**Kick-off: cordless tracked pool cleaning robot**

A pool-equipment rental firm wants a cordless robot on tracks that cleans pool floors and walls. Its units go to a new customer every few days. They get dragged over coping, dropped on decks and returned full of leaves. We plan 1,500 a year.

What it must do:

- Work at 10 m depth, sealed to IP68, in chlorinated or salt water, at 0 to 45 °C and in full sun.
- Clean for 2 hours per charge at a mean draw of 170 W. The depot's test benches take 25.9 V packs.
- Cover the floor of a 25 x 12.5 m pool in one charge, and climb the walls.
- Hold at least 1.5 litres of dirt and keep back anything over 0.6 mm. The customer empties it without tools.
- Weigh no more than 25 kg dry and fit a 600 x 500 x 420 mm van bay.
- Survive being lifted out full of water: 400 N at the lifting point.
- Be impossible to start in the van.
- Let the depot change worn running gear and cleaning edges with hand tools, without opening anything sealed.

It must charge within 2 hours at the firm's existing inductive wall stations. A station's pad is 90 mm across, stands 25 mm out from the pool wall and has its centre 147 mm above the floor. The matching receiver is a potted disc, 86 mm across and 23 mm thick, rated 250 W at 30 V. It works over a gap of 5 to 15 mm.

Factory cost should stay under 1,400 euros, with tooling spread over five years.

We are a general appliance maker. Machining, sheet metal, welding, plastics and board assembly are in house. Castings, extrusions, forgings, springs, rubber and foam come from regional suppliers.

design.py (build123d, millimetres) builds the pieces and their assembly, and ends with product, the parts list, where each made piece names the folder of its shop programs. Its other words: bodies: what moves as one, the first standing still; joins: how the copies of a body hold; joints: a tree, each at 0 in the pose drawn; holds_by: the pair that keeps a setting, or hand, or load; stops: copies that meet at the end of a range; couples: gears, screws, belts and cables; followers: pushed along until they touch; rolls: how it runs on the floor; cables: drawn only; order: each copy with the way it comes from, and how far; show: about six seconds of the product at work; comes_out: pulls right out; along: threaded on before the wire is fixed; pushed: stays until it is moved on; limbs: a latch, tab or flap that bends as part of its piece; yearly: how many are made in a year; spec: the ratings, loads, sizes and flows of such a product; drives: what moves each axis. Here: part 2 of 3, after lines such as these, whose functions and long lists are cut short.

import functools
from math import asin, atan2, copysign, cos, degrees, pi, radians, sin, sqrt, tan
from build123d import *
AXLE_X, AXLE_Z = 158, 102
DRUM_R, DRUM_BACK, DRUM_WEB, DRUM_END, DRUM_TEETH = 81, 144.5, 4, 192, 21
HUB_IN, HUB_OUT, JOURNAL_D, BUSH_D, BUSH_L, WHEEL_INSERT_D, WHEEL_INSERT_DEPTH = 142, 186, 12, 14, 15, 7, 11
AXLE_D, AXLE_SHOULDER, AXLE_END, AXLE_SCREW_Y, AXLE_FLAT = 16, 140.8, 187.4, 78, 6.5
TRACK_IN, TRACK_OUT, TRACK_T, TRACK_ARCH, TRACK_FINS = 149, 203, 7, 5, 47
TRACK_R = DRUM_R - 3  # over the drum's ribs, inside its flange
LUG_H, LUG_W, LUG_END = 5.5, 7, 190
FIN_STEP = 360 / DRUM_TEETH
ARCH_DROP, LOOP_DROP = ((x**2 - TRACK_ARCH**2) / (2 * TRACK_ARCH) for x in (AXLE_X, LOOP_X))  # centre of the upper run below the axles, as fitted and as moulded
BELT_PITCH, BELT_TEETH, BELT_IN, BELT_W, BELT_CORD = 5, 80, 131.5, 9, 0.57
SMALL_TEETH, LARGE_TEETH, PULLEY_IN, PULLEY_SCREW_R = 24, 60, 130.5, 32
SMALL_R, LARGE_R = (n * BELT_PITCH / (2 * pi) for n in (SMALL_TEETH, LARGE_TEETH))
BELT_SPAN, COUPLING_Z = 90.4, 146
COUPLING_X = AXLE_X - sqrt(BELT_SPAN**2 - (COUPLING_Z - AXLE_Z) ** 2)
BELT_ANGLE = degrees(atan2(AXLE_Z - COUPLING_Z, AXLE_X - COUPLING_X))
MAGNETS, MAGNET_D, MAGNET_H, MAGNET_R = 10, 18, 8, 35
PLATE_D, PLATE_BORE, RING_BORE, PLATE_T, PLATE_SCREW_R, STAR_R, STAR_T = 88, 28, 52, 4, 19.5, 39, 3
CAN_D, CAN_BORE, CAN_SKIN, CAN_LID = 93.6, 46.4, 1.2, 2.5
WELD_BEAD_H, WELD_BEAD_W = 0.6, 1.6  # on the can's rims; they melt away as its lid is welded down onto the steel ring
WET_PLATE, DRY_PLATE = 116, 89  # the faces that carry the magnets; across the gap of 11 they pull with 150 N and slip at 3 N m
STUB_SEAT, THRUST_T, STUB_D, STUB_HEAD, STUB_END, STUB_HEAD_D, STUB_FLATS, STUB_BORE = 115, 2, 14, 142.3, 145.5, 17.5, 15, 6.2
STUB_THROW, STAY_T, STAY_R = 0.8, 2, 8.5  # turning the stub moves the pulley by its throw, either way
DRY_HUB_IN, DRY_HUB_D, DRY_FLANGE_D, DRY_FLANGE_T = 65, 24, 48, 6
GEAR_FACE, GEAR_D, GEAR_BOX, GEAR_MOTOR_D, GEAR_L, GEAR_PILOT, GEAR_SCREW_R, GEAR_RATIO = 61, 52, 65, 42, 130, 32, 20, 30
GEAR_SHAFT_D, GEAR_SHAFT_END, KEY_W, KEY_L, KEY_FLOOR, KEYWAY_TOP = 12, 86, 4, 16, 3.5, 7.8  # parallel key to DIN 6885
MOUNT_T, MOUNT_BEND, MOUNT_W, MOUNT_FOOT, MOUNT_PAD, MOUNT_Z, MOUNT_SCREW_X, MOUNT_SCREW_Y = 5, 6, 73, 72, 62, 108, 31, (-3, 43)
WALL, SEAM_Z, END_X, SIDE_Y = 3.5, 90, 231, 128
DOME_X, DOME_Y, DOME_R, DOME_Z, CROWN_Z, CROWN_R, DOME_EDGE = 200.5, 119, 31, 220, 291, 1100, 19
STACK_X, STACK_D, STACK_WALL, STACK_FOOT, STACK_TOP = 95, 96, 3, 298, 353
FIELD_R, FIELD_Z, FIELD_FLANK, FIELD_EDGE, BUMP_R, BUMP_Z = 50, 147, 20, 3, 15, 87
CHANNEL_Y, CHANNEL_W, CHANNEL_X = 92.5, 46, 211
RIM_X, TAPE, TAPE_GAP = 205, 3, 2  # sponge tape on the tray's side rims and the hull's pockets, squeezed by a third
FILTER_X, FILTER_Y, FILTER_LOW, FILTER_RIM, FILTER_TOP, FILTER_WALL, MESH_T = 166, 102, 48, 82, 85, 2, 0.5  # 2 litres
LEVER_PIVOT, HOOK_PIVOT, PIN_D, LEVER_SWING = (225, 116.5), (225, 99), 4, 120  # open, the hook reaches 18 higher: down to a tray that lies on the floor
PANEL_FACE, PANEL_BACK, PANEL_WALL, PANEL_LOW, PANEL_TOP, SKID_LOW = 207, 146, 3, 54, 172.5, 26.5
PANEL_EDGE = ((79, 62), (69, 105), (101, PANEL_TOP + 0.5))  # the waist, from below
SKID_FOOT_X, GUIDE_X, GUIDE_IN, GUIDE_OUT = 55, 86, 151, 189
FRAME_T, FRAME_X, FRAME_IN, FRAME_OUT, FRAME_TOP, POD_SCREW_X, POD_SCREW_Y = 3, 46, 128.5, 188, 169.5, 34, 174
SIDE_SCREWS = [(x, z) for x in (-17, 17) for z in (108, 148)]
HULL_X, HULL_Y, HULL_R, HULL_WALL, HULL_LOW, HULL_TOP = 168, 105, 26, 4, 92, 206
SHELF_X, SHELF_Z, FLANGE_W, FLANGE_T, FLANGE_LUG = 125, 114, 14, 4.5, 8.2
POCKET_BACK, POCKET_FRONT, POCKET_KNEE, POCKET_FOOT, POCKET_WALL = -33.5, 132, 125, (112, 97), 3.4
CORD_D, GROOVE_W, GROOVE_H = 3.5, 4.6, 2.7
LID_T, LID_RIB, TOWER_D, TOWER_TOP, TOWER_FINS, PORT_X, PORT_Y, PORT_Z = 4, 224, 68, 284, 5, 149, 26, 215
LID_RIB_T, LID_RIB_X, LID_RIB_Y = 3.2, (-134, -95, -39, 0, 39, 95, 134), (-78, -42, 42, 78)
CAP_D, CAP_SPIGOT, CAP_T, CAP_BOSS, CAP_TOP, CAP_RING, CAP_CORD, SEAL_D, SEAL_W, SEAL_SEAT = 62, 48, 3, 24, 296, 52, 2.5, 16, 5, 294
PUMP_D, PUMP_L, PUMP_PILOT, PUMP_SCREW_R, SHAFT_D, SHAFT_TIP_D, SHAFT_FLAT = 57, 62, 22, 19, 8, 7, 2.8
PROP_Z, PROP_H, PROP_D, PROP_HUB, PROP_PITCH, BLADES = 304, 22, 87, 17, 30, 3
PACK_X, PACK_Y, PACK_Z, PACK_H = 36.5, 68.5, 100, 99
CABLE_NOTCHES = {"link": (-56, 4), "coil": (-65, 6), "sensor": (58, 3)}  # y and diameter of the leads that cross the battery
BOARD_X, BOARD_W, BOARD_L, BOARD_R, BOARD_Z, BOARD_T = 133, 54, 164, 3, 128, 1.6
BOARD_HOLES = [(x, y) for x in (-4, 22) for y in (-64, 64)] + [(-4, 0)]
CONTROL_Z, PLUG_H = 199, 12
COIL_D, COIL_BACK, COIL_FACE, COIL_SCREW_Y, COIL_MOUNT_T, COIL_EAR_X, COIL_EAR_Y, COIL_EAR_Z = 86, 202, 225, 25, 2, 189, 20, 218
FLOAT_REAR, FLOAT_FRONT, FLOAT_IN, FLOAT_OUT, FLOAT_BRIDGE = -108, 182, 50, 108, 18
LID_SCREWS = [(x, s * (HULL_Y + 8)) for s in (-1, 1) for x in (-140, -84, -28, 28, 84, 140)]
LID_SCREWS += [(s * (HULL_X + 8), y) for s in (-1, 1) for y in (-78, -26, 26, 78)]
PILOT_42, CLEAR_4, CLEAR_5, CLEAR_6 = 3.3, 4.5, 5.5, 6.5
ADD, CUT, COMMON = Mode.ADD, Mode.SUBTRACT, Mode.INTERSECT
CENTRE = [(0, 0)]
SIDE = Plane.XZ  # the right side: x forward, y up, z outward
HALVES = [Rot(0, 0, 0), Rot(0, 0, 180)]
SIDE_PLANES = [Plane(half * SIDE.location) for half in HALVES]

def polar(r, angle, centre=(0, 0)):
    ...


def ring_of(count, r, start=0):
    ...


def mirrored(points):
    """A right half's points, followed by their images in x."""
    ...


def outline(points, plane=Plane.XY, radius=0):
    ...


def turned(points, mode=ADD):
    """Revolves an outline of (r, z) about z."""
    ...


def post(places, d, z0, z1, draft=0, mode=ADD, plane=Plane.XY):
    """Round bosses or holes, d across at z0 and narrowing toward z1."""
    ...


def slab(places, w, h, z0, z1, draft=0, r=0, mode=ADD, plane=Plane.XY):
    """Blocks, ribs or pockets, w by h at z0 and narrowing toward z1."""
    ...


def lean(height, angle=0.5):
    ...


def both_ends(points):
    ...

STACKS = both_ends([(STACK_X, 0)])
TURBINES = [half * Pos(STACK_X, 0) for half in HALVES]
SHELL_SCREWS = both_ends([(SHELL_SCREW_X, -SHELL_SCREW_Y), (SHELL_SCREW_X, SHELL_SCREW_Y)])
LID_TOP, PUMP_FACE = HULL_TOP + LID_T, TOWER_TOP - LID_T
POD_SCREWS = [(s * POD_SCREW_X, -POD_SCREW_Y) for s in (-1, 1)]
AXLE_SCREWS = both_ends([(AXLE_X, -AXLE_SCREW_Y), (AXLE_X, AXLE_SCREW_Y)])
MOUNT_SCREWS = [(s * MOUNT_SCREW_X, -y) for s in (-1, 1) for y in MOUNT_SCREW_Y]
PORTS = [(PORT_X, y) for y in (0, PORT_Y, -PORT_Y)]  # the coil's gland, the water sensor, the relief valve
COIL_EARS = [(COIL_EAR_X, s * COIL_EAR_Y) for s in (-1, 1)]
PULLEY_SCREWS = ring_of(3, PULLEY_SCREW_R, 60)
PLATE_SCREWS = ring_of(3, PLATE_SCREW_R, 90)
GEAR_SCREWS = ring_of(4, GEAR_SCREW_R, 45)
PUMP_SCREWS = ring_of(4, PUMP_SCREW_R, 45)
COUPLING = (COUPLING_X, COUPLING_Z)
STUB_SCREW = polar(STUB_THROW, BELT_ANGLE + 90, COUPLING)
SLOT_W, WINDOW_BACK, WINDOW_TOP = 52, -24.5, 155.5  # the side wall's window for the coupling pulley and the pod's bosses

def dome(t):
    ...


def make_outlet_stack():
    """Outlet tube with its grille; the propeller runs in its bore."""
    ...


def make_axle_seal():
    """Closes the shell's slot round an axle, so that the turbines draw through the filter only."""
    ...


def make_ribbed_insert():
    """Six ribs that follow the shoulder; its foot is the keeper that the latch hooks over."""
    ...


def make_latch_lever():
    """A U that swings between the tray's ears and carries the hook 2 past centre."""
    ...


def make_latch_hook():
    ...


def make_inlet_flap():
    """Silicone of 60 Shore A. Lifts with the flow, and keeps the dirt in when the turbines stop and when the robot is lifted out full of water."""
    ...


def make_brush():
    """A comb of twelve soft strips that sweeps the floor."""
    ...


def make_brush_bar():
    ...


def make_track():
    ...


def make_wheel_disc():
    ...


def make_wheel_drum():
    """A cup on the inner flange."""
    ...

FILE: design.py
# ================================================================ side pods, built where the right one stands
POD_FLOAT_IN, POD_FLOAT_OUT = PANEL_BACK + 6, PANEL_FACE - PANEL_WALL - 0.2


def panel_view(t, low):
    """The waisted outline at the back of the panel, t inside it."""
    (x0, z0), (x1, z1), (x2, z2) = PANEL_EDGE
    with BuildSketch(SIDE.offset(PANEL_BACK)) as view:
        with BuildLine():
            for s in (-1, 1):
                ThreePointArc((s * x0, z0), (s * x1, z1), (s * x2, z2))
            Line((-x2, z2), (x2, z2))
            Polyline((x0, z0), (x0, low), (-x0, low), (-x0, z0))
        make_face()
        fillet(view.vertices().group_by(Axis.Y)[-1], 4)
        fillet(view.vertices().group_by(Axis.Y)[1], 12)
        if t:
            offset(amount=-t)
    return view.sketch.face()


@functools.cache
def panel_skin(t=0):
    with BuildPart() as skin:
        extrude(panel_view(t, PANEL_LOW - 20), PANEL_FACE - PANEL_BACK - t, taper=0.7)
        if not t:
            fillet([e for e in skin.faces().sort_by(Axis.Y)[0].edges() if e.center().Z > PANEL_LOW - 18], 2.5)
    return skin.part


def stay_notch():
    """Passes the stub's stay."""
    with BuildPart() as notch:
        slab([(COUPLING_X, COUPLING_Z - 1)], 40, 30, PANEL_BACK, POD_FLOAT_IN, 5, plane=SIDE)
    return notch.part


def panel_moulding():
    with BuildPart() as panel:
        add(panel_skin())
        add(panel_skin(PANEL_WALL), mode=CUT)
        split(bisect_by=Plane.XY.offset(PANEL_LOW))
        add(stay_notch(), mode=CUT)
    return panel.part


def make_side_panel():
    with BuildPart() as panel:
        add(panel_moulding())
        post(POD_SCREWS, CLEAR_4, FRAME_TOP - 1, PANEL_TOP + 1, mode=CUT)
    return panel.part


SKID_STEP = AXLE_Z - TRACK_R + LUG_H + 0.5


def skid_skin(t=0):
    x = PANEL_EDGE[0][0] - 0.3
    with BuildPart() as skin:
        extrude(outline(mirrored([(SKID_FOOT_X - 0.3 * t, SKID_LOW + t), (x - 1.5 - t, SKID_LOW + 13 + 0.5 * t), (x - t, PANEL_LOW + (1 if t else 0))]), Plane.XZ), PANEL_FACE + 5, dir=(0, -1, 0))
        fillet([e for e in skin.edges().filter_by(Axis.Y) if e.center().Z < PANEL_LOW - 1], 9 - t)
        slab([(0, -(PANEL_FACE + PANEL_BACK) / 2)], 200, PANEL_FACE - PANEL_BACK - 2 * t, PANEL_LOW + (1 if t else 0), SKID_LOW - 1, 2, mode=COMMON)
        slab([(0, -PANEL_BACK)], 200, 2 * (LUG_END + 2 - PANEL_BACK + t), SKID_LOW - 1, SKID_STEP + t, 2, mode=CUT)  # the track's lugs run under this step
        if not t:
            fillet([e for e in skin.faces().sort_by(Axis.Y)[0].edges() if e.center().Z < PANEL_LOW - 1], 2.5)
    return skin.part


def make_side_skid():
    with BuildPart() as skid:
        add(skid_skin())
        add(skid_skin(PANEL_WALL), mode=CUT)
        post(POD_SCREWS, 15, SKID_STEP + 1, PANEL_LOW, 1)
        post(POD_SCREWS, 9.6, SKID_STEP, PANEL_LOW - 4, 1, CUT)
        post(POD_SCREWS, CLEAR_4, SKID_LOW, PANEL_LOW, mode=CUT)
    return skid.part


GUIDE_TOP, GUIDE_SEAT = AXLE_Z + TRACK_R + TRACK_ARCH - LUG_H - 0.2, PANEL_TOP + 3.5


def guide_skin(t=0):
    y, radius, low = -(GUIDE_IN + GUIDE_OUT) / 2, ARCH_DROP + TRACK_R, PANEL_TOP - 1
    with BuildPart() as skin:
        extrude(outline(mirrored([(GUIDE_X - t, low), (GUIDE_X - 0.5 - t, PANEL_TOP + 4 - 0.7 * t), (GUIDE_X - 16 - t / 2, GUIDE_TOP + 1 - t)]), Plane.XZ), PANEL_FACE, dir=(0, -1, 0))
        slab([(0, y)], 200, GUIDE_OUT - GUIDE_IN - 2 * t, low, GUIDE_TOP + 1, 1, mode=COMMON)
        with Locations((0, y, GUIDE_TOP - radius)):
            Cylinder(radius - t, 60, rotation=(90, 0, 0), mode=COMMON)
    return skin.part


def make_track_guide():
    """The shoe that the upper run arches over."""
    with BuildPart() as guide:
        add(guide_skin())
        add(guide_skin(WALL), mode=CUT)
        post(POD_SCREWS, 15, GUIDE_TOP - 2, PANEL_TOP - 1, 1)  # bosses and ribs
        slab([(x, -(GUIDE_IN + GUIDE_OUT) / 2) for x in (-62, -12, 12, 62)], 2.5, GUIDE_OUT - GUIDE_IN - 3, GUIDE_TOP - 2, PANEL_TOP - 1, 1)
        add(panel_skin(), mode=CUT)
        post(POD_SCREWS, 9, GUIDE_TOP + 1, GUIDE_SEAT, 1, CUT)
        post(POD_SCREWS, CLEAR_4, PANEL_TOP - 1, GUIDE_TOP, mode=CUT)
    return guide.part


def make_pod_frame():
    """A channel that is screwed to the hull and carries panel, skid and guide."""
    web, middle, height = FRAME_IN + FRAME_T, (PANEL_LOW + FRAME_TOP) / 2, FRAME_TOP - PANEL_LOW
    with BuildPart() as frame:
        with BuildSketch(Plane.YZ):
            with Locations((-FRAME_IN - 50, middle)):
                RectangleRounded(100, height, 2 * FRAME_T)
                RectangleRounded(100 - 2 * FRAME_T, height - 2 * FRAME_T, FRAME_T, mode=CUT)
        extrude(amount=FRAME_X, both=True)
        split(bisect_by=SIDE.offset(FRAME_OUT), keep=Keep.BOTTOM)
        post(SIDE_SCREWS, CLEAR_5 + 0.5, FRAME_IN, web, mode=CUT, plane=SIDE)
        post(POD_SCREWS, 4, PANEL_LOW, FRAME_TOP, mode=CUT)
    return frame.part


def make_pod_float():
    """Fills the panel. Its lips straddle the pod frame's flanges, and beside the stay it reaches back to the frame's web."""
    low, high, flare = PANEL_LOW + FRAME_T, FRAME_TOP - FRAME_T, 2 * lean(POD_FLOAT_OUT - POD_FLOAT_IN, 1)
    with BuildPart() as block:
        extrude(panel_view(PANEL_WALL + 0.5, PANEL_LOW - PANEL_WALL).moved(Location((0, PANEL_BACK - POD_FLOAT_IN, 0))), POD_FLOAT_OUT - POD_FLOAT_IN, taper=1)
        slab([(0, low - 5), (0, high + 5)], 2 * FRAME_X + 0.6 + flare, 10 + flare, POD_FLOAT_OUT, POD_FLOAT_IN, 1, 0, CUT, SIDE)
        slab([(x, z) for x, _ in POD_SCREWS for z in (low, high)], 14, 13, POD_FLOAT_OUT, POD_FLOAT_IN, 1, 0, CUT, SIDE)
        slab([(-28, (low + high) / 2)], 68, high - low - 16, POD_FLOAT_IN, FRAME_IN + 2 * FRAME_T, 1, 4, plane=SIDE)
    return block.part


# ================================================================ sealed hull
def hull_plan(grow, z):
    with BuildSketch(Plane.XY.offset(z)) as plan:
        RectangleRounded(2 * (HULL_X + grow), 2 * (HULL_Y + grow), HULL_R + grow)
    return plan.sketch


@functools.cache
def hull_skin(t=0):
    with BuildPart() as skin:
        slab(CENTRE, 2 * (HULL_X - t), 2 * (HULL_Y - t), HULL_TOP, HULL_LOW + t, 0.5, HULL_R - t)
        slab(both_ends([(SHELF_X + 40, 0)]), 80 + 2 * t, 300, HULL_LOW - 1, SHELF_Z + t, 1, mode=CUT)  # shelves over the axles
    return skin.part


MOUNT_BOSSES = both_ends([(COUPLING_X + x, y) for x, y in MOUNT_SCREWS])
BOARD_BOSSES = both_ends([(BOARD_X + x, y) for x, y in BOARD_HOLES])
POCKET_RIM = SIDE.offset(SIDE_Y - WALL + 0.4 - TAPE_GAP + lean(SEAM_Z - 1)).location * Rot(-0.5, 0, 0)  # leans as the shell's wall does


def pocket_view(t, z, top, low):
    """The outline of the pocket round the wet magnet disc and the pod's bosses, t inside it."""
    points = [(POCKET_BACK + t, low), (POCKET_FOOT[0] - t, low), (POCKET_FOOT[0] - t, POCKET_FOOT[1] + t / 3), (POCKET_FRONT - t, POCKET_KNEE + t / 3), (POCKET_FRONT - t, top), (POCKET_BACK + t, top)]
    return outline(points, Plane.XY.offset(z))


def side_pocket():
    """Walls the shell's window off from the turbines' suction; a tongue fills the window at the seam."""
    root, depth, roof, floor = HULL_Y - 2, SIDE_Y - HULL_Y, HULL_TOP - FLANGE_T + 0.6, HULL_LOW + POCKET_WALL
    tongue = COUPLING_X + SLOT_W / 2 - WINDOW_BACK
    with BuildPart() as pocket:
        extrude(pocket_view(0, root, HULL_TOP + 2, HULL_LOW - 2), depth, taper=0.6)
        slab([(0, (HULL_TOP + HULL_LOW) / 2)], 2 * HULL_X, HULL_TOP - HULL_LOW, root, SIDE_Y, mode=COMMON)
        extrude(pocket_view(POCKET_WALL, root, roof, floor), depth, taper=-0.6, mode=CUT)
        split(bisect_by=Plane(SIDE.location.inverse() * POCKET_RIM), keep=Keep.BOTTOM)
        slab([(COUPLING_X - 25, roof + 2)], 4, 8, SIDE_Y, SIDE_Y - 7, 5, mode=CUT)  # lets the air out
        slab([(WINDOW_BACK + tongue / 2, (floor + HULL_LOW - 0.3) / 2)], tongue - 0.8, POCKET_WALL - 0.3, SIDE_Y - 8, SIDE_Y - 3)
        slab([(WINDOW_BACK + tongue / 2, (floor + SEAM_Z - 0.3) / 2)], tongue - 0.8, floor - SEAM_Z - 0.3, SIDE_Y - 3.2, SIDE_Y - 0.1)
    return SIDE * pocket.part


@functools.cache
def make_hull():
    floor, shelf, under = HULL_LOW + HULL_WALL, SHELF_Z + HULL_WALL, HULL_TOP - FLANGE_T
    with BuildPart() as hull:
        add(hull_skin())
        slab(CENTRE, 2 * (HULL_X + FLANGE_W), 2 * (HULL_Y + FLANGE_W), HULL_TOP, under + 0.3, 1, HULL_R + FLANGE_W)
        loft([hull_plan(FLANGE_W - lean(FLANGE_T - 0.3, 1), under + 0.3), hull_plan(-1, under)], ruled=True)
        with BuildPart(mode=Mode.PRIVATE) as lug:  # under each of the lid's inserts
            loft([outline(mirrored([(w - 0.2, HULL_TOP - FLANGE_LUG + rise), (w, HULL_TOP - 1)]), Plane.YZ.offset(x)) for x, w, rise in ((-10, 4.7, 0), (5, 4.4, 0.3))])
        for x, y in LID_SCREWS:
            with Locations(Location((x, y), copysign(90, y) if abs(y) > HULL_Y else 90 - copysign(90, x))):
                add(lug.part)
        # Sides: the pocket, the boss of the coupling's stub axle, bosses for the pod frame, ribs
        with Locations(*HALVES):
            add(side_pocket())
        for side in SIDE_PLANES:
            post([STUB_SCREW], 21.4, HULL_Y - 2, HULL_Y + 1.4, 45, plane=side)
            post([STUB_SCREW], 15, HULL_Y, STUB_SEAT, 1, plane=side)
            post([STUB_SCREW], 7, STUB_SEAT, STUB_SEAT - 10.6, mode=CUT, plane=side)
            slab([(x, (HULL_LOW + HULL_TOP) / 2) for x, _ in SIDE_SCREWS[::2]], 3.2, HULL_TOP - HULL_LOW - 3, HULL_Y - 2, HULL_Y + FLANGE_W - 1, 1, plane=side)
            post(SIDE_SCREWS, 13, HULL_Y - 2, FRAME_IN, 1, plane=side)
            post(SIDE_SCREWS, 6, FRAME_IN, FRAME_IN - 10.5, mode=CUT, plane=side)
            post(SIDE_SCREWS, 5.7, FRAME_IN - 10.5, HULL_Y - 0.8, 1, CUT, side)
            slab([(x, (SHELF_Z + under + 6) / 2) for x in (-126, -100, -66)], 3.4, under - SHELF_Z - 2, HULL_Y - 2, HULL_Y + FLANGE_W - 1, 1, plane=side)
        add(hull_skin(HULL_WALL), mode=CUT)
        # Flange: the groove of the seal, and inserts for the lid
        with BuildSketch(Plane.XY.offset(HULL_TOP)):
            RectangleRounded(2 * HULL_X + 1 + GROOVE_W, 2 * HULL_Y + 1 + GROOVE_W, HULL_R + 0.5 + GROOVE_W / 2)
            RectangleRounded(2 * HULL_X + 1 - GROOVE_W, 2 * HULL_Y + 1 - GROOVE_W, HULL_R + 0.5 - GROOVE_W / 2, mode=CUT)
        extrude(amount=-GROOVE_H, mode=CUT)
        post(LID_SCREWS, 5, HULL_TOP, HULL_TOP - 6.7, mode=CUT)
        # Battery cradle, whose long walls prop the lid against the water's pressure
        slab(both_ends([(PACK_X + 2.4, 0)]), 4.2, 2 * PACK_Y + 4, floor, HULL_TOP - 0.05, 0.5)
        for y, d in CABLE_NOTCHES.values():
            slab([(s * (PACK_X + 2.4), y) for s in (-1, 1)], 6, d + 0.6, HULL_TOP, HULL_TOP - 7, 1, mode=CUT)
        slab(both_ends([(0, PACK_Y + 1.9)]), 2 * PACK_X + 3, 3.2, floor, PACK_Z + 25, 1)
        slab([(0, y) for y in (-45, 0, 45)], 2 * PACK_X - 6, 2.4, floor, PACK_Z, 1)
        post(MOUNT_BOSSES, 9, floor, MOUNT_Z, 1)
        post(MOUNT_BOSSES, PILOT_42, MOUNT_Z, floor + 0.4, mode=CUT)
        post(BOARD_BOSSES, 8, shelf, BOARD_Z, 1)
        post(BOARD_BOSSES, 4, BOARD_Z, shelf - 0.5, mode=CUT)
        # Underside: ribs that hold the filter down, saddles for the axles
        slab([(x, 0) for x in (-116, -72, -26, 0, 26, 72, 116)], 3.2, 2 * HULL_Y - 8, HULL_LOW, FILTER_TOP, 1)
        post(AXLE_SCREWS, 12.6, SHELF_Z, AXLE_Z + 5, 1)
        post(AXLE_SCREWS, 10.6, shelf, AXLE_Z + 22.5, 1)
        slab([(copysign(HULL_X, x), y) for x, y in AXLE_SCREWS], 5, 9, SHELF_Z - 1, AXLE_Z + 23, 1, mode=CUT)  # keeps the wall even beside them
        post([(s * AXLE_X, AXLE_Z) for s in (-1, 1)], AXLE_D, -HULL_Y, HULL_Y, mode=CUT, plane=SIDE)
        post(AXLE_SCREWS, 6, AXLE_Z, AXLE_Z + 20, mode=CUT)
    return hull.part


CONTROL_BOSSES = [(x - BOARD_X, y) for x, y in BOARD_HOLES]
CAP_FACE = TOWER_TOP + CAP_T


@functools.cache
def lid_moulding():
    lip_x, lip_y = HULL_X - HULL_WALL - 0.4, HULL_Y - HULL_WALL - 0.4
    with BuildPart() as lid:
        slab(CENTRE, 2 * (HULL_X + FLANGE_W), 2 * (HULL_Y + FLANGE_W), HULL_TOP, LID_TOP, 1, HULL_R + FLANGE_W)
        slab(CENTRE, 2 * lip_x, 2 * lip_y, HULL_TOP, HULL_TOP - 3, 5, HULL_R - HULL_WALL)
        slab(CENTRE, 2 * lip_x - 5, 2 * lip_y - 5, HULL_TOP - 3, HULL_TOP, 2, HULL_R - HULL_WALL - 2.5, CUT)
        slab([(x, 0) for x in LID_RIB_X], LID_RIB_T, 2 * HULL_Y - 2, LID_TOP, LID_RIB, 1)
        slab([(0, y) for y in LID_RIB_Y], 2 * HULL_X - 6, LID_RIB_T, LID_TOP, LID_RIB, 1)
        slab([(x - copysign(7.3, x), y) for x, y in SHELL_SCREWS], 26, 24, HULL_TOP, LID_TOP, 1, 2)  # ears for the shell
        slab([(x - copysign(30.5, x), y + s * 10) for x, y in SHELL_SCREWS for s in (-1, 1)], 68, 2.8, LID_TOP, LID_TOP + 9, 1)
        post(SHELL_SCREWS, CLEAR_4 + 0.5, HULL_TOP, LID_TOP, mode=CUT)
        slab([(COIL_EAR_X - 1.5, 0)], 17, 2 * COIL_EAR_Y + 12, HULL_TOP, LID_TOP, 1, 2)  # and one for the coil
        slab([(COIL_EAR_X, 0)], 2.8, 2 * COIL_EAR_Y, LID_TOP, COIL_EAR_Z, 1)
        post(COIL_EARS, 10, LID_TOP, COIL_EAR_Z, 1)
        post(COIL_EARS, PILOT_42 + 0.1, COIL_EAR_Z, HULL_TOP, 0.6, CUT)
        # Towers for the turbines' motors. Their fins straighten the flow, and catch a stack that is trodden on
        post(STACKS, TOWER_D + 1, LID_TOP, TOWER_TOP, 1)
        with BuildPart(mode=Mode.PRIVATE) as fin:
            slab([((CAP_D + STACK_D) / 4 + 0.6, 0)], (STACK_D - CAP_D) / 2 + 0.4, 3.6, LID_TOP, STACK_FOOT - 0.3, 0.5)
        with Locations(*TURBINES):
            with PolarLocations(0, TOWER_FINS, 180):
                add(fin.part)
        post(STACKS, TOWER_D - 7, HULL_TOP, PUMP_FACE, 1, CUT)
        post(STACKS, CAP_SPIGOT + 0.35, TOWER_TOP, PUMP_FACE, 1, CUT)
        with Locations(*[(x, y, TOWER_TOP - 0.76 * CAP_CORD) for x, y in STACKS]):
            add(ring(CAP_RING - 0.2, CAP_RING + 2.6 * CAP_CORD, CAP_CORD), mode=CUT)
        post(PORTS, 20, LID_TOP, PORT_Z, 1)
        post(PORTS, 10.3, PORT_Z, HULL_TOP, 1, CUT)
        post(CONTROL_BOSSES, 8, HULL_TOP, CONTROL_Z, 1)
        post(CONTROL_BOSSES, 4, CONTROL_Z, HULL_TOP, mode=CUT)
        post(LID_SCREWS, CLEAR_4 + 0.5, HULL_TOP, LID_TOP, mode=CUT)
    return lid.part


def make_hull_lid():
    """Carries the turbines, the coil, the control board, and three M12 x 1.5 ports."""
    with BuildPart() as lid:
        add(lid_moulding())
        post(PORTS, 12, HULL_TOP, PORT_Z, mode=CUT)
    return lid.part


CAP_PILOT_DEPTH, CAP_LIP_D = 2.5, SHAFT_D + 2


def make_tower_cap():
    """The turbine's motor is screwed to it and gives it its heat. Pilot and seal bore are H8 and share one axis; the seals go in from the motor's side."""
    seal, step = SEAL_D / 2, PUMP_FACE + CAP_PILOT_DEPTH
    inside = [(CAP_LIP_D / 2, CAP_TOP), (CAP_LIP_D / 2, SEAL_SEAT), (seal, SEAL_SEAT), (seal, step + 1.1), (seal + 0.4, step), (PUMP_PILOT / 2, step), (PUMP_PILOT / 2, PUMP_FACE + 0.4), (PUMP_PILOT / 2 + 0.4, PUMP_FACE)]
    outside = [(CAP_SPIGOT / 2 - 0.5, PUMP_FACE), (CAP_SPIGOT / 2, PUMP_FACE + 0.5), (CAP_SPIGOT / 2, TOWER_TOP), (CAP_D / 2, TOWER_TOP), (CAP_D / 2, CAP_FACE), (CAP_BOSS / 2, CAP_FACE), (CAP_BOSS / 2, CAP_TOP - 2), (CAP_BOSS / 2 - 2, CAP_TOP)]
    with BuildPart() as cap:
        turned([*inside, *outside])
        post(PUMP_SCREWS, CLEAR_4, PUMP_FACE, CAP_FACE, mode=CUT)
    return cap.part


def make_top_float():
    """An H under the shell's crown, with pads that fill the pockets between the lid's ribs. It reaches further forward than back, and so trims
    the coil's weight: the robot hangs level and weighs 6 N under water."""
    first, last, low, gap = LID_RIB_X[1], LID_RIB_X[-1], LID_TOP + 1, LID_RIB_T + 0.8
    with BuildPart() as block:
        with BuildSketch(Plane.XY.offset(LID_RIB)) as plan:
            with Locations(*[((FLOAT_FRONT + FLOAT_REAR) / 2, s * (FLOAT_IN + FLOAT_OUT) / 2) for s in (-1, 1)]):
                Rectangle(FLOAT_FRONT - FLOAT_REAR, FLOAT_OUT - FLOAT_IN)
            Rectangle(2 * FLOAT_BRIDGE, 2 * FLOAT_OUT)
            fillet(plan.vertices(), 14)
        extrude(amount=CROWN_Z - LID_RIB, taper=1.5)
        add(dome(WALL + 0.3), mode=COMMON)
        with BuildPart():
            slab([((first + last) / 2, s * (FLOAT_IN + HULL_Y) / 2) for s in (-1, 1)], last - first - gap, HULL_Y - FLOAT_IN - 2, LID_RIB, low, 1.5)
            slab(CENTRE, 2 * LID_RIB_X[4] - gap, 2 * LID_RIB_Y[2] - gap, LID_RIB, low, 1.5)
            slab([(x, 0) for x in LID_RIB_X[2:-1]], gap + 0.7, 2 * HULL_Y, low, LID_RIB, 1.5, mode=CUT)
            slab([(0, y) for y in LID_RIB_Y[::3]], 2 * HULL_X, gap + 0.7, low, LID_RIB, 1.5, mode=CUT)
    return block.part


PAD_W, PAD_L, PAD_T = 2 * PACK_X - 12, 2 * PACK_Y - 30, 10  # the lid squeezes it to 7


def make_battery_pad():
    with BuildPart() as pad:
        slab(CENTRE, PAD_W, PAD_L, 0, PAD_T, r=6)
    return pad.part


def angle_section(length, height, t, radius):
    """An L with its heel at the origin and its legs along +x and +y."""
    with BuildSketch() as section:
        RectangleRounded(400, 400, radius + t, align=Align.MIN)
        with Locations((t, t)):
            RectangleRounded(420, 420, radius, align=Align.MIN, mode=CUT)
        Rectangle(length, height, align=Align.MIN, mode=COMMON)
    return section.sketch


def make_motor_bracket():
    """Built under the right gearmotor, with x from its axis. Its long foot takes the moment of the magnets' pull."""
    heel, top = GEAR_FACE + MOUNT_T, COUPLING_Z + GEAR_D / 2
    with BuildPart() as bracket:
        extrude(Plane.YZ * angle_section(MOUNT_FOOT + MOUNT_T, top - MOUNT_Z, MOUNT_T, MOUNT_BEND).moved(Location((-heel, MOUNT_Z))), GEAR_D / 2, both=True)
        slab([(0, MOUNT_FOOT - GEAR_FACE - MOUNT_PAD / 2)], MOUNT_W, MOUNT_PAD, MOUNT_Z, MOUNT_Z + MOUNT_T)
        post(MOUNT_SCREWS, CLEAR_4 + 0.5, MOUNT_Z, MOUNT_Z + MOUNT_T, mode=CUT)
        post([(0, COUPLING_Z)], GEAR_PILOT + 0.2, GEAR_FACE, heel, mode=CUT, plane=SIDE)
        post([(x, COUPLING_Z + z) for x, z in GEAR_SCREWS], CLEAR_5, GEAR_FACE, heel, mode=CUT, plane=SIDE)
    return bracket.part


COIL_MOUNT = (20, 85, 66)  # its legs and its width
COIL_SCREWS = [(s * COIL_SCREW_Y, FIELD_Z) for s in (-1, 1)]


def make_coil_bracket():
    """Hangs from the lid and holds the coil behind the charging face."""
    length, height, width = COIL_MOUNT
    heel = Plane((COIL_BACK, 0, COIL_EAR_Z + COIL_MOUNT_T), (-1, 0, 0), (0, -1, 0))
    with BuildPart() as bracket:
        extrude(heel * angle_section(length, height, COIL_MOUNT_T, COIL_MOUNT_T), width / 2, both=True)
        post(COIL_EARS, CLEAR_4, COIL_EAR_Z, COIL_EAR_Z + COIL_MOUNT_T, mode=CUT)
        post(COIL_SCREWS, CLEAR_4, COIL_BACK - COIL_MOUNT_T, COIL_BACK, mode=CUT, plane=Plane.YZ)
    return bracket.part


def bare_board():
    with BuildPart() as board:
        slab(CENTRE, BOARD_W, BOARD_L, 0, BOARD_T, r=BOARD_R)
        post(BOARD_HOLES, 3.2, 0, BOARD_T, mode=CUT)
    return board.part


def make_drive_board():
    """Two three-phase bridges: the track motor and the turbine at its end of the hull."""
    return bare_board()


def make_control_board():
    """Controller with Bluetooth, gyroscope and accelerometer, fuse, stop circuit, and the charge receiver with its cut-off."""
    return bare_board()


# ================================================================ drive train
def make_axle():
    """Runs right across the robot, along z, with a journal for a wheel at each end."""
    r, j = AXLE_D / 2, JOURNAL_D / 2 - 0.04
    half = [(r, AXLE_SHOULDER - 0.5), (r - 0.5, AXLE_SHOULDER), (j, AXLE_SHOULDER), (j, AXLE_END - 0.8), (j - 0.8, AXLE_END), (0, AXLE_END)]
    with BuildPart() as axle:
        turned([*half, *[(x, -z) for x, z in reversed(half)]])
        for s in (-1, 1):
            post(CENTRE, 6, s * AXLE_END, s * (AXLE_END - 14), mode=CUT)
            post(CENTRE, 5, s * AXLE_END, s * (AXLE_END - 18), mode=CUT)
            slab([(0, -AXLE_FLAT - 2)], AXLE_D, 4, s * AXLE_SCREW_Y - 8, s * AXLE_SCREW_Y + 8, mode=CUT)
            post([(0, s * AXLE_SCREW_Y)], CLEAR_5 + 0.5, -r, r, mode=CUT, plane=Plane.XZ)
    return axle.part


STUB_IN = STUB_SEAT + THRUST_T
STAY_SCREWS = SIDE_SCREWS[2:]
STAY_SPACER = STUB_END - FRAME_IN - FRAME_T


def make_stub_axle():
    """An eccentric sleeve, clamped between hull and stay: a 15 mm spanner turns it to tension the belt."""
    j, head = STUB_D / 2 - 0.04, STUB_HEAD_D / 2
    with BuildPart() as stub:
        turned([(0, STUB_IN), (j - 0.5, STUB_IN), (j, STUB_IN + 0.5), (j, STUB_HEAD), (head, STUB_HEAD), (head, STUB_END), (0, STUB_END)])
        slab([(0, s * (STUB_FLATS / 2 + 2)) for s in (-1, 1)], STUB_HEAD_D, 4, STUB_HEAD, STUB_END, mode=CUT)
        post([(0, STUB_THROW)], STUB_BORE, STUB_IN, STUB_END, mode=CUT)
    return stub.part

def make_stub_stay():
    """Holds the stub axle's outer end from two of the pod frame's screws, so that the belt's pull doesn't bend the hull's wall."""
    with BuildPart() as stay:
        with BuildSketch():
            add(outline([*STAY_SCREWS, STUB_SCREW]))
            offset(amount=STAY_R)
        extrude(amount=STAY_T)
        post(STAY_SCREWS, CLEAR_5 + 0.5, 0, STAY_T, mode=CUT)
        post([STUB_SCREW], CLEAR_6, 0, STAY_T, mode=CUT)
    return stay.part


def toothed_rim(teeth, root, end):
    """An HTD 5M pulley rim that leaves the mould from root toward end."""
    r = teeth * BELT_PITCH / (2 * pi) - BELT_CORD
    with BuildPart() as rim:
        post(CENTRE, 2 * r, root, end, 0.5)
        post(ring_of(teeth, r - 0.6), 3.4, end, root, 0.5, CUT)
    return rim.part


PULLEY_OUT = DRUM_BACK - 3


def make_wheel_pulley():
    with BuildPart() as pulley:
        add(toothed_rim(LARGE_TEETH, PULLEY_OUT, PULLEY_IN))
        post(CENTRE, 2 * LARGE_R - 11, PULLEY_IN, PULLEY_OUT, 1, CUT)
        post(CENTRE, 2 * LARGE_R + 7, PULLEY_OUT, DRUM_BACK, 1)
        post(CENTRE, 28, PULLEY_OUT, DRUM_BACK, mode=CUT)
        post(PULLEY_SCREWS, CLEAR_4, PULLEY_OUT, DRUM_BACK, mode=CUT)
    return pulley.part


ROTOR_IN, ROTOR_OUT, ROTOR_WEB, ROTOR_BUSH_D, ROTOR_BUSH_L = STUB_IN + 1, STUB_HEAD - 1.3, PULLEY_IN - 3, 16, 8
ROTOR_LID = WET_PLATE + PLATE_T


def coupling_pulley_moulding():
    lid, neck, hub = ROTOR_LID + CAN_LID, CAN_BORE / 2 - 0.1, ROTOR_BUSH_D / 2 + 2.8
    with BuildPart() as pulley:
        add(toothed_rim(SMALL_TEETH, PULLEY_IN, ROTOR_OUT))
        turned([(13.9, ROTOR_OUT), (13.7, PULLEY_IN), (hub + 0.2, PULLEY_IN), (hub, ROTOR_OUT)], CUT)
        turned([(0, PULLEY_IN), (neck, PULLEY_IN), (neck + 0.2, lid), (CAN_D / 2, lid), (CAN_D / 2, ROTOR_LID), (neck, ROTOR_LID), (neck - 0.3, ROTOR_LID - 1.5), (neck - 2.5, ROTOR_LID - 1.5), (neck - 2.7, ROTOR_WEB),
                (hub + 0.2, ROTOR_WEB), (hub, ROTOR_IN), (0, ROTOR_IN)])
        with BuildPart(mode=Mode.PRIVATE) as rib:
            slab([((hub + neck - 2) / 2, 0)], neck - hub, 1.8, ROTOR_WEB, ROTOR_LID, 1)
        with PolarLocations(0, 6):
            add(rib.part)
        for end in (ROTOR_IN, ROTOR_OUT):
            post(CENTRE, ROTOR_BUSH_D - 0.3, end, PULLEY_IN, 0.6, CUT)
    return pulley.part


def make_coupling_pulley():
    """Its flange is the lid of the magnet cage; its neck reaches through the shell's side wall to the belt."""
    with BuildPart() as pulley:
        add(coupling_pulley_moulding())
        post(CENTRE, ROTOR_BUSH_D, ROTOR_IN, ROTOR_OUT, mode=CUT)
    return pulley.part


MAGNET_PLACES = ring_of(MAGNETS, MAGNET_R, 90)


def make_magnet_plate():
    """Closes the flux behind the dry magnets, which stand on z = 0 with alternating poles."""
    with BuildPart() as plate:
        post(CENTRE, PLATE_D, -PLATE_T, 0)
        post(CENTRE, PLATE_BORE, -PLATE_T, 0, mode=CUT)
        post(PLATE_SCREWS, CLEAR_4, -PLATE_T, 0, mode=CUT)
    return plate.part


def make_magnet_star():
    """Spaces and drives the dry magnets. Its middle lies on the hub, under the shaft's end screw."""
    with BuildPart() as star:
        post(CENTRE, 2 * STAR_R, 0, STAR_T)
        post(CENTRE, CLEAR_5, 0, STAR_T, mode=CUT)
        post(PLATE_SCREWS, CLEAR_4, 0, STAR_T, mode=CUT)
        post(MAGNET_PLACES, MAGNET_D + 0.3, 0, STAR_T, mode=CUT)
    return star.part


def make_magnet_ring():
    """Closes the flux behind the wet magnets."""
    with BuildPart() as plate:
        post(CENTRE, PLATE_D, -PLATE_T, 0)
        post(CENTRE, RING_BORE, -PLATE_T, 0, mode=CUT)
    return plate.part


def make_magnet_cage():
    """A can for the wet magnets and their ring. The coupling pulley is spin welded onto the beads on both its rims, so that no water reaches them."""
    inner, outer, crest = RING_BORE / 2 - 0.4, PLATE_D / 2 + 0.4, -PLATE_T - WELD_BEAD_H
    with BuildPart() as cage:
        post(CENTRE, CAN_D, -PLATE_T, MAGNET_H + CAN_SKIN, 1)
        post(CENTRE, CAN_BORE, -PLATE_T, MAGNET_H + CAN_SKIN, -1, CUT)
        turned([(inner - 0.1, -PLATE_T), (outer + 0.1, -PLATE_T), (outer, 0), (inner, 0)], CUT)
        for r in ((CAN_BORE / 2 + inner) / 2, (outer + CAN_D / 2) / 2):
            turned([(r - WELD_BEAD_W / 2, -PLATE_T), (r + WELD_BEAD_W / 2, -PLATE_T), (r + WELD_BEAD_W / 4, crest), (r - WELD_BEAD_W / 4, crest)])
        post(MAGNET_PLACES, MAGNET_D + 0.35, 0, MAGNET_H, 1, CUT)
        for r, d in ((MAGNET_R + 6.4, 5.8), (MAGNET_R - 7.2, 3.6)):  # they core it between the magnets
            post(ring_of(MAGNETS, r, 90 + 180 / MAGNETS), d, 0, MAGNET_H - 0.6, 1, CUT)
    return cage.part


DRY_HUB_OUT = DRY_PLATE


def dry_hub_profile():
    seat = DRY_PLATE - PLATE_T
    flange, pilot, hub = DRY_FLANGE_D / 2, PLATE_BORE / 2 - 0.1, DRY_HUB_D / 2
    return [(0, DRY_HUB_IN), (hub - 0.5, DRY_HUB_IN), (hub, DRY_HUB_IN + 0.5), (hub, seat - DRY_FLANGE_T), (flange, seat - DRY_FLANGE_T), (flange, seat), (pilot, seat), (pilot, DRY_HUB_OUT - 0.5), (pilot - 0.5, DRY_HUB_OUT), (0, DRY_HUB_OUT)]


def make_magnet_hub():
    """Keyed to the gearmotor's shaft, and drawn against its shoulder by the end screw, which takes the magnets' pull."""
    with BuildPart() as hub:
        turned(dry_hub_profile())
        post(CENTRE, GEAR_SHAFT_D, DRY_HUB_IN, DRY_HUB_OUT, mode=CUT)
        post(CENTRE, GEAR_SHAFT_D + 0.8, DRY_HUB_IN, DRY_HUB_IN + 1, 45, CUT)
        slab([(KEYWAY_TOP / 2, 0)], KEYWAY_TOP, KEY_W, DRY_HUB_IN, DRY_HUB_OUT, mode=CUT)
        post(PLATE_SCREWS, 4, DRY_HUB_IN, DRY_HUB_OUT, mode=CUT)
    return hub.part


BLADE = ((4.5, 10, 4.6), (12, 12.5, 3.4), (20, 14, 2.7), (31, 16, 2.1), (44, 18, 1.6))  # from root to tip: x, chord as seen from above, thickness along the axis
FOIL = ((0.06, 0.55), (0.3, 1), (0.65, 0.72))  # from the nose back: part of the chord, part of the thickness
BLADE_Z, BLADE_EDGE, CAMBER = PROP_H / 2, 0.85, 0.025


def blade_point(x, chord, along, off=0):
    """A point of a blade's section, off above its chord line. The nose lies low, toward +y."""
    y = chord * (0.5 - along)
    return (y, BLADE_Z - y * PROP_PITCH / (2 * pi * max(x, PROP_HUB / 2)) + off)


def blade_section(x, chord, thickness):
    """A foil that is cambered toward the intake."""
    with BuildSketch(Plane.YZ.offset(x)) as section:
        with BuildLine():
            faces = []
            for s in (-1, 1):
                inner = [blade_point(x, chord, a, s * max(part * thickness, BLADE_EDGE) / 2 - CAMBER * chord * 4 * a * (1 - a)) for a, part in FOIL]
                faces.append(Spline(blade_point(x, chord, 0, s * BLADE_EDGE / 2), *inner, blade_point(x, chord, 1, s * BLADE_EDGE / 2)))
            for end in (0, 1):
                Line(faces[0] @ end, faces[1] @ end)
        make_face()
    return section.sketch


def make_propeller():
    """Turning anticlockwise as seen from above at 2800 rpm, it lifts 17 m3 an hour against 4 kPa and takes 0.16 N m."""
    with BuildPart(mode=Mode.PRIVATE) as blade:
        loft([blade_section(*station) for station in BLADE])
        post(CENTRE, PROP_D, 0, PROP_H, mode=COMMON)
    with BuildPart() as propeller:
        post(CENTRE, PROP_HUB, BLADE_Z, 0, 1)
        post(CENTRE, PROP_HUB, BLADE_Z, PROP_H, 1)
        with PolarLocations(0, BLADES):
            add(blade.part)
        with BuildSketch(Plane.XY.offset(BLADE_Z)):  # the bore widens a little toward both ends
            Circle(SHAFT_TIP_D / 2 + 0.02)
            with Locations((SHAFT_FLAT + 0.03, 0)):
                Rectangle(4, 10, align=(Align.MIN, Align.CENTER), mode=CUT)
        extrude(amount=BLADE_Z, both=True, taper=-0.6, mode=CUT)
    return propeller.part


def belt_run():
    """The belt's teeth as points a little inside the cord, and the turn that meshes the small pulley with them."""
    large, toward = (AXLE_X, AXLE_Z), BELT_ANGLE
    wrap = 90 + degrees(asin((LARGE_R - SMALL_R) / BELT_SPAN))
    straight, on_large, on_small = sqrt(BELT_SPAN**2 - (LARGE_R - SMALL_R) ** 2), 2 * radians(wrap) * LARGE_R, 2 * radians(180 - wrap) * SMALL_R
    first = radians((WHEEL_TURNS[0] - toward + wrap) % (360 / LARGE_TEETH)) * LARGE_R
    teeth, turn = [], 0
    for k in range(BELT_TEETH):
        s = first + k * BELT_PITCH
        if s < on_large:
            angle = toward - wrap + degrees(s / LARGE_R)
            at = polar(LARGE_R, angle, large)
        elif s < on_large + straight:
            angle = toward + wrap
            at = polar(s - on_large, angle + 90, polar(LARGE_R, angle, large))
        elif s < on_large + straight + on_small:
            turn = angle = toward + wrap + degrees((s - on_large - straight) / SMALL_R)
            at = polar(SMALL_R, angle, COUPLING)
        else:
            angle = toward - wrap
            at = polar(s - on_large - straight - on_small, angle + 90, polar(SMALL_R, angle, COUPLING))
        teeth.append(polar(-BELT_CORD - 0.55, angle, at))
    return teeth, turn, toward, wrap


def make_drive_belt():
    teeth, _, toward, wrap = belt_run()
    with BuildPart() as belt:
        with BuildSketch(Plane.XY.offset(BELT_IN)):
            for grow, mode in ((1.2, ADD), (-BELT_CORD, CUT)):
                large = [polar(LARGE_R + grow, toward + a, (AXLE_X, AXLE_Z)) for a in (-wrap, 0, wrap)]
                small = [polar(SMALL_R + grow, toward + a, COUPLING) for a in (wrap, 180, -wrap)]
                with BuildLine():
                    ThreePointArc(*large), Line(large[2], small[0]), ThreePointArc(*small), Line(small[2], large[0])
                make_face(mode=mode)
            with Locations(*teeth):
                Circle(1.45)
        extrude(amount=BELT_W)
    return belt.part


KEY_Z = (DRY_HUB_IN + GEAR_SHAFT_END) / 2


def parallel_key(top, grow=0):
    with BuildPart() as key:
        with BuildSketch(Plane.YZ.offset(KEY_FLOOR)):
            with Locations((0, KEY_Z)):
                SlotOverall(KEY_L + grow, KEY_W - 0.02 + grow, rotation=90)
        extrude(amount=top - KEY_FLOOR)
    return key.part


CARRIER_R, CARRIER_IN, CARRIER_OUT = 16, GEAR_FACE - 20, GEAR_FACE - 16


def make_gearmotor_shaft():
    """Its planet carrier lies behind the gearbox's bearings, which take the magnets' pull."""
    r = GEAR_SHAFT_D / 2 - 0.01
    with BuildPart() as shaft:
        turned([(0, CARRIER_IN), (CARRIER_R, CARRIER_IN), (CARRIER_R, CARRIER_OUT), (r + 1.5, CARRIER_OUT), (r + 1.5, DRY_HUB_IN), (r, DRY_HUB_IN), (r, GEAR_SHAFT_END - 0.5), (r - 0.5, GEAR_SHAFT_END), (0, GEAR_SHAFT_END)])
        add(parallel_key(GEAR_SHAFT_D, 0.02), mode=CUT)
        post(CENTRE, 5, GEAR_SHAFT_END, GEAR_SHAFT_END - 12.5, mode=CUT)
    return shaft.part


def make_gearmotor():
    """A 42 mm motor on a 52 mm gearbox: pilot 32, four M5 on a circle of 40."""
    r, m, bore, back, joint = GEAR_D / 2, GEAR_MOTOR_D / 2, GEAR_SHAFT_D / 2 + 1.53, GEAR_FACE - GEAR_L, GEAR_FACE - GEAR_BOX
    with BuildPart() as motor:
        turned([(0, back), (m - 2, back), (m, back + 2), (m, back + 10), (m - 0.6, back + 10), (m - 0.6, joint - 6), (m, joint - 6), (m, joint), (r - 1, joint), (r, joint + 1), (r, GEAR_FACE),
                (GEAR_PILOT / 2, GEAR_FACE), (GEAR_PILOT / 2, GEAR_FACE + 3), (bore, GEAR_FACE + 3), (bore, CARRIER_OUT), (CARRIER_R + 0.5, CARRIER_OUT), (CARRIER_R + 0.5, CARRIER_IN), (0, CARRIER_IN)])
        post(GEAR_SCREWS, 5, GEAR_FACE, GEAR_FACE - 10, mode=CUT)
    return motor.part


def make_turbine_motor():
    """57 mm frame: pilot 22, four M4 on a circle of 38."""
    r = PUMP_D / 2
    with BuildPart() as motor:
        turned([(0, -PUMP_L), (r - 5, -PUMP_L), (r - 4, 8 - PUMP_L), (r, 8 - PUMP_L), (r, 15 - PUMP_L), (r - 0.6, 15 - PUMP_L), (r - 0.6, -9), (r, -9), (r, 0), (PUMP_PILOT / 2 - 0.02, 0), (PUMP_PILOT / 2 - 0.02, 2), (SHAFT_D / 2 + 0.03, 2), (SHAFT_D / 2 + 0.03, -45), (0, -45)])
        post(PUMP_SCREWS, 4, 0, -9, mode=CUT)
    return motor.part


PUMP_SHAFT_END = PROP_Z + PROP_H - PUMP_FACE


def make_turbine_shaft():
    """The seals pass over its thinner end without touching the flat, and a 20 degree cone opens their lips."""
    r, tip, seat = SHAFT_D / 2 - 0.01, SHAFT_TIP_D / 2 - 0.01, PROP_Z - PUMP_FACE
    with BuildPart() as shaft:
        turned([(0, -45), (r, -45), (r, seat - 1.4), (tip, seat), (tip, PUMP_SHAFT_END - 0.5), (tip - 0.5, PUMP_SHAFT_END), (0, PUMP_SHAFT_END)])
        slab([(SHAFT_FLAT + 2, 0)], 4, 10, seat, PUMP_SHAFT_END, mode=CUT)
        post(CENTRE, 4, PUMP_SHAFT_END, PUMP_SHAFT_END - 11, mode=CUT)
    return shaft.part


def make_battery():
    with BuildPart() as pack:
        slab(CENTRE, 2 * PACK_X, 2 * PACK_Y, 0, PACK_H)
        fillet(pack.edges().filter_by(Axis.X), 8)
    return pack.part


def make_charging_coil():
    with BuildPart() as coil:
        post([(0, FIELD_Z)], COIL_D, COIL_BACK, COIL_FACE, plane=Plane.YZ)
        fillet(coil.edges().filter_by(GeomType.CIRCLE), 2)
        post(COIL_SCREWS, 4, COIL_BACK, COIL_BACK + 10, mode=CUT, plane=Plane.YZ)
    return coil.part


def make_lid_seal():
    with BuildPart() as cord:
        with BuildSketch(Plane.XZ):
            with Locations((HULL_X + 0.5, 0)):
                Circle(CORD_D / 2)
        sweep(path=hull_plan(0.5, 0).wire())
    return cord.part


def make_tray_seal():
    with BuildPart() as tape:
        slab(CENTRE, 2 * RIM_X, TAPE, 0, TAPE)
    return tape.part


def make_pocket_seal():
    with BuildPart() as tape:
        extrude(pocket_view(0.2, 0, HULL_TOP - 0.4, HULL_LOW), TAPE)
        extrude(pocket_view(0.2 + TAPE, 0, HULL_TOP - 0.4 - TAPE, HULL_LOW - 1), TAPE, mode=CUT)
    return tape.part


def o_ring(bore, cord):
    with BuildPart() as part:
        Torus((bore + cord) / 2, cord / 2)
    return part.part


def hexagon(across, z0, z1, mode=ADD):
    with BuildSketch(Plane.XY.offset(z0)) as section:
        RegularPolygon(across / 2, 6, major_radius=False)
    extrude(section.sketch, z1 - z0, mode=mode)


def make_gland():
    with BuildPart() as gland:
        turned([(3, -8), (6, -8), (6, 5.5), (8.4, 5.5), (8.4, 16), (6, 22), (3, 22)])
        hexagon(15, 0, 3.5)
        post(CENTRE, 6, -8, 22, mode=CUT)
    return gland.part


def make_water_sensor():
    """A prism that reflects its own light back while it is in air."""
    with BuildPart() as sensor:
        turned([(0, -12), (6, -12), (6, 9), (0, 15)])
        hexagon(17, 0, 5)
    return sensor.part


def make_relief_valve():
    with BuildPart() as valve:
        turned([(0, -8), (6, -8), (6, 5), (7.5, 5), (7.5, 10), (6, 11), (0, 11)])
        hexagon(17, 0, 5)
    return valve.part


def make_drain_valve():
    """Its stem is pulled through the tray's floor; it opens downward when the robot is lifted out."""
    with BuildPart() as valve:
        turned([(0, -2.5), (4, -2.2), (12, -0.8), (12, 0), (2, 0), (2, WALL), (2.8, WALL), (2.8, WALL + 1), (1, WALL + 4), (0, WALL + 4)])
    return valve.part


def ring(bore, outside, length):
    with BuildPart() as part:
        turned([(bore / 2, 0), (outside / 2, 0), (outside / 2, length), (bore / 2, length)])
    return part.part


def pin(d, length):
    with BuildPart() as part:
        post(CENTRE, d, 0, length)
        chamfer(part.edges().filter_by(GeomType.CIRCLE), 0.2)
    return part.part


def bush(bore, outside, length, flange):
    """The flange lies on z = 0, the sleeve points to -z."""
    with BuildPart() as part:
        turned([(bore / 2, 1), (flange / 2, 1), (flange / 2, 0), (outside / 2, 0), (outside / 2, 1.5 - length), (outside / 2 - 0.3, 1 - length), (bore / 2, 1 - length)])
    return part.part


def insert(d, length):
    with BuildPart() as part:
        turned([(d / 2, 0), (d / 2 + 0.5, 0), (d / 2 + 0.5, -length), (d / 2, -length)])
    return part.part


def socket_screw(d, length, head, height, key, crown=0):
    """ISO 4762, or with a crown ISO 7380."""
    with BuildPart() as screw:
        top = [(head / 2, 0.2 * height), (0.42 * head, 0.58 * height), (0.23 * head, height)] if crown else [(head / 2, height - 0.5), (head / 2 - 0.5, height)]
        turned([(0, -length), (d / 2 - 0.5, -length), (d / 2, 0.5 - length), (d / 2, 0), (head / 2, 0), *top, (0, height)])
        hexagon(key, 0.4 * height, height, CUT)
    return screw.part


def button_screw(d, length):
    return socket_screw(d, length, {3: 5.7, 4: 7.6, 5: 9.5, 6: 10.5}[d], 0.55 * d, {3: 2, 4: 2.5, 5: 3, 6: 4}[d], 1)


def tapping_screw(length):
    with BuildPart() as screw:
        turned([(0, -length), (0.4, -length), (2.1, 3.4 - length), (2.1, 0), (4, 0), (4, 2), (2.6, 3.5), (0, 3.5)])
        slab(CENTRE, 4, 0.9, 3.5, 1.5, mode=CUT)
        slab(CENTRE, 0.9, 4, 3.5, 1.5, mode=CUT)
    return screw.part


# ================================================================ where the copies stand
DOWN = Rot(0, 180, 0)
WHEEL_TURNS = (1.5 * FIN_STEP, 5.5 * FIN_STEP)
SIDES = [half * SIDE.location for half in HALVES]
WHEELS = [side * Pos(x, AXLE_Z) * Rot(0, 0, turn) for side in SIDES for x, turn in zip((AXLE_X, -AXLE_X), WHEEL_TURNS)]  # driven, idler, driven, idler
AXLES = [side * Pos(AXLE_X, AXLE_Z) for side in SIDES]
MOTORS = [side * Pos(*COUPLING) for side in SIDES]
ROTORS = [motor * Rot(0, 0, belt_run()[1]) for motor in MOTORS]
MAGNET_DISCS = [rotor * place for rotor in ROTORS for place in (Pos(0, 0, DRY_PLATE), Pos(0, 0, WET_PLATE - WELD_BEAD_H) * DOWN)]  # dry, wet, dry, wet; the wet ones are drawn before their beads melt
LATCHES = [half * Pos(0, y) for half in HALVES for y in (-CHANNEL_Y, CHANNEL_Y)]
BOARDS = [half * Pos(BOARD_X, 0, BOARD_Z) for half in HALVES]
CONTROL = Pos(-BOARD_X, 0, CONTROL_Z) * Rot(180, 0, 0)  # hangs under the lid, parts down
GLAND_Z = PORT_Z + 1.2


def spots(points, z, frames=(Location(),), turn=Location()):
    return [frame * Pos(x, y, z) * turn for frame in frames for x, y in points]


if __name__ == "__main__":
    drum, disc, track, panel, skid, guide = make_wheel_drum(), make_wheel_disc(), make_track(), make_side_panel(), make_side_skid(), make_track_guide()
    stack, ribbed, lever, hook, brush, brush_bar = make_outlet_stack(), make_ribbed_insert(), make_latch_lever(), make_latch_hook(), make_brush(), make_brush_bar()
    pod_frame, pod_float, flap, valve, axle_seal, pocket_seal, tray_seal = make_pod_frame(), make_pod_float(), make_inlet_flap(), make_drain_valve(), make_axle_seal(), make_pocket_seal(), make_tray_seal()
    axle, stub, stay, wheel_pulley, coupling_pulley, belt = make_axle(), make_stub_axle(), make_stub_stay(), make_wheel_pulley(), make_coupling_pulley(), make_drive_belt()
    plate, star, flux_ring, cage, hub, bracket = make_magnet_plate(), make_magnet_star(), make_magnet_ring(), make_magnet_cage(), make_magnet_hub(), make_motor_bracket()
    gearmotor, gear_shaft, shaft_key = make_gearmotor(), make_gearmotor_shaft(), parallel_key(KEY_FLOOR + KEY_W)
    turbine_motor, turbine_shaft, cap, propeller, drive_board = make_turbine_motor(), make_turbine_shaft(), make_tower_cap(), make_propeller(), make_drive_board()
    wheel_bush, rotor_bush, spacer = bush(JOURNAL_D, BUSH_D, BUSH_L, 20), bush(STUB_D, ROTOR_BUSH_D, ROTOR_BUSH_L, 22), ring(5.3, 10, STAY_SPACER)
    magnet, cap_ring, lip_seal, seal_washer = pin(MAGNET_D, MAGNET_H), o_ring(CAP_RING, CAP_CORD), ring(SHAFT_D - 0.02, SEAL_D, SEAL_W), ring(4.1, 9, 1.2)
    lever_pin, hook_pin, axle_washer, washer, thrust_washer = pin(PIN_D, 45), pin(PIN_D, 35), ring(6.4, 18, 1.6), ring(4.3, 9, 0.8), ring(6.6, 22, THRUST_T)
    m3x8, m4x10, m4x12, m4x16, m5x12, m5x16, m5x25, m5x30, m6x12, m6x40 = (button_screw(*size) for size in ((3, 8), (4, 10), (4, 12), (4, 16), (5, 12), (5, 16), (5, 25), (5, 30), (6, 12), (6, 40)))
    wheel_screw, (tapping9, tapping13, tapping16, tapping19) = socket_screw(6, 16, 10, 6, 5), (tapping_screw(length) for length in (9.5, 13, 16, 19))
    insert3, insert4, shell_insert, insert5, handle_insert, insert6 = (insert(*size) for size in ((3, 6), (4, 6), (4, 8), (5, 10), (5, 8), (6, 10)))
    along_x = Rot(0, -90, 0)  # a screw that points to +x
    assembly = Compound(children=[
        Pos(0, 0, 0) * make_hull(),  # Hull-1
        *[at * insert4 for at in spots(LID_SCREWS, HULL_TOP)],  # Lid insert
        *[at * insert3 for at in spots(BOARD_HOLES, 0, BOARDS) + spots(CONTROL_BOSSES, CONTROL_Z, turn=DOWN)],  # Board insert
        *[at * insert5 for at in spots(AXLE_SCREWS, AXLE_Z + AXLE_D / 2, turn=DOWN)],  # Axle insert
        *[at * insert5 for at in spots(SIDE_SCREWS, FRAME_IN, SIDES)],  # Side insert
        *[at * insert6 for at in spots([STUB_SCREW], STUB_SEAT, SIDES)],  # Stub insert
        *[half * POCKET_RIM * pocket_seal for half in HALVES],  # Pocket seal
        *[half * Pos(COUPLING_X, 0) * bracket for half in HALVES],  # Motor bracket
        *[at * tapping16 for at in spots(MOUNT_BOSSES, MOUNT_Z + MOUNT_T)],  # Bracket screw
        *[at * gearmotor for at in MOTORS],  # Gearmotor
        *[at * gear_shaft for at in ROTORS],  # Gearmotor shaft
        *[at * shaft_key for at in ROTORS],  # Shaft key
        *[at * m5x12 for at in spots(GEAR_SCREWS, GEAR_FACE + MOUNT_T, MOTORS)],  # Gearmotor screw, thread lock
        *[at * hub for at in ROTORS],  # Magnet hub
        *[at * m5x16 for at in spots(CENTRE, DRY_HUB_OUT + STAR_T, ROTORS)],  # Shaft end screw, thread lock
        *[at * plate for at in MAGNET_DISCS[::2]],  # Magnet plate
        *[at * star for at in MAGNET_DISCS[::2]],  # Magnet star
        *[at * magnet for at in spots(MAGNET_PLACES, 0, MAGNET_DISCS)],  # Magnet
        *[at * m4x12 for at in spots(PLATE_SCREWS, STAR_T, MAGNET_DISCS[::2])],  # Hub screw, nylon patch
        *[at * flux_ring for at in MAGNET_DISCS[1::2]],  # Magnet ring
        *[at * cage for at in MAGNET_DISCS[1::2]],  # Magnet cage
        *[at * coupling_pulley for at in ROTORS],  # Coupling pulley
        *[at * end * rotor_bush for at in ROTORS for end in (Pos(0, 0, ROTOR_IN) * DOWN, Pos(0, 0, ROTOR_OUT))],  # Pulley bush
        *[at * thrust_washer for at in spots([STUB_SCREW], STUB_SEAT, SIDES)],  # Thrust washer
        *[at * Rot(0, 0, BELT_ANGLE) * stub for at in MOTORS],  # Stub axle
        *[at * stay for at in spots(CENTRE, STUB_END, SIDES)],  # Stub stay
        *[at * spacer for at in spots(STAY_SCREWS, FRAME_IN + FRAME_T, SIDES)],  # Stay spacer
        *[at * m5x30 for at in spots(STAY_SCREWS, STUB_END + STAY_T, SIDES)],  # Stay screw, thread lock
        *[at * m6x40 for at in spots([STUB_SCREW], STUB_END + STAY_T, SIDES)],  # Stub screw, thread lock
        Pos(0, 0, PACK_Z) * make_battery(),  # Battery-1
        Pos(0, 0, PACK_Z + PACK_H) * make_battery_pad(),  # Battery pad-1
        *[at * drive_board for at in BOARDS],  # Drive board
        CONTROL * make_control_board(),  # Control board-1
        *[at * m3x8 for at in spots(BOARD_HOLES, BOARD_T, [*BOARDS, CONTROL])],  # Board screw
        Pos(0, 0, HULL_TOP - GROOVE_H + CORD_D / 2) * make_lid_seal(),  # Lid seal-1
        Pos(0, 0, 0) * make_hull_lid(),  # Hull lid-1
        *[at * m4x10 for at in spots(LID_SCREWS, LID_TOP)],  # Lid screw
        *[at * turbine_motor for at in spots(CENTRE, PUMP_FACE, TURBINES)],  # Turbine motor
        *[at * turbine_shaft for at in spots(CENTRE, PUMP_FACE, TURBINES)],  # Turbine shaft
        *[at * cap for at in TURBINES],  # Tower cap
        *[at * cap_ring for at in spots(CENTRE, TOWER_TOP - 0.38 * CAP_CORD, TURBINES)],  # Cap seal
        *[at * seal_washer for at in spots(PUMP_SCREWS, CAP_FACE, TURBINES)],  # Sealing washer
        *[at * m4x16 for at in spots(PUMP_SCREWS, CAP_FACE + 1.2, TURBINES)],  # Turbine motor screw, thread lock
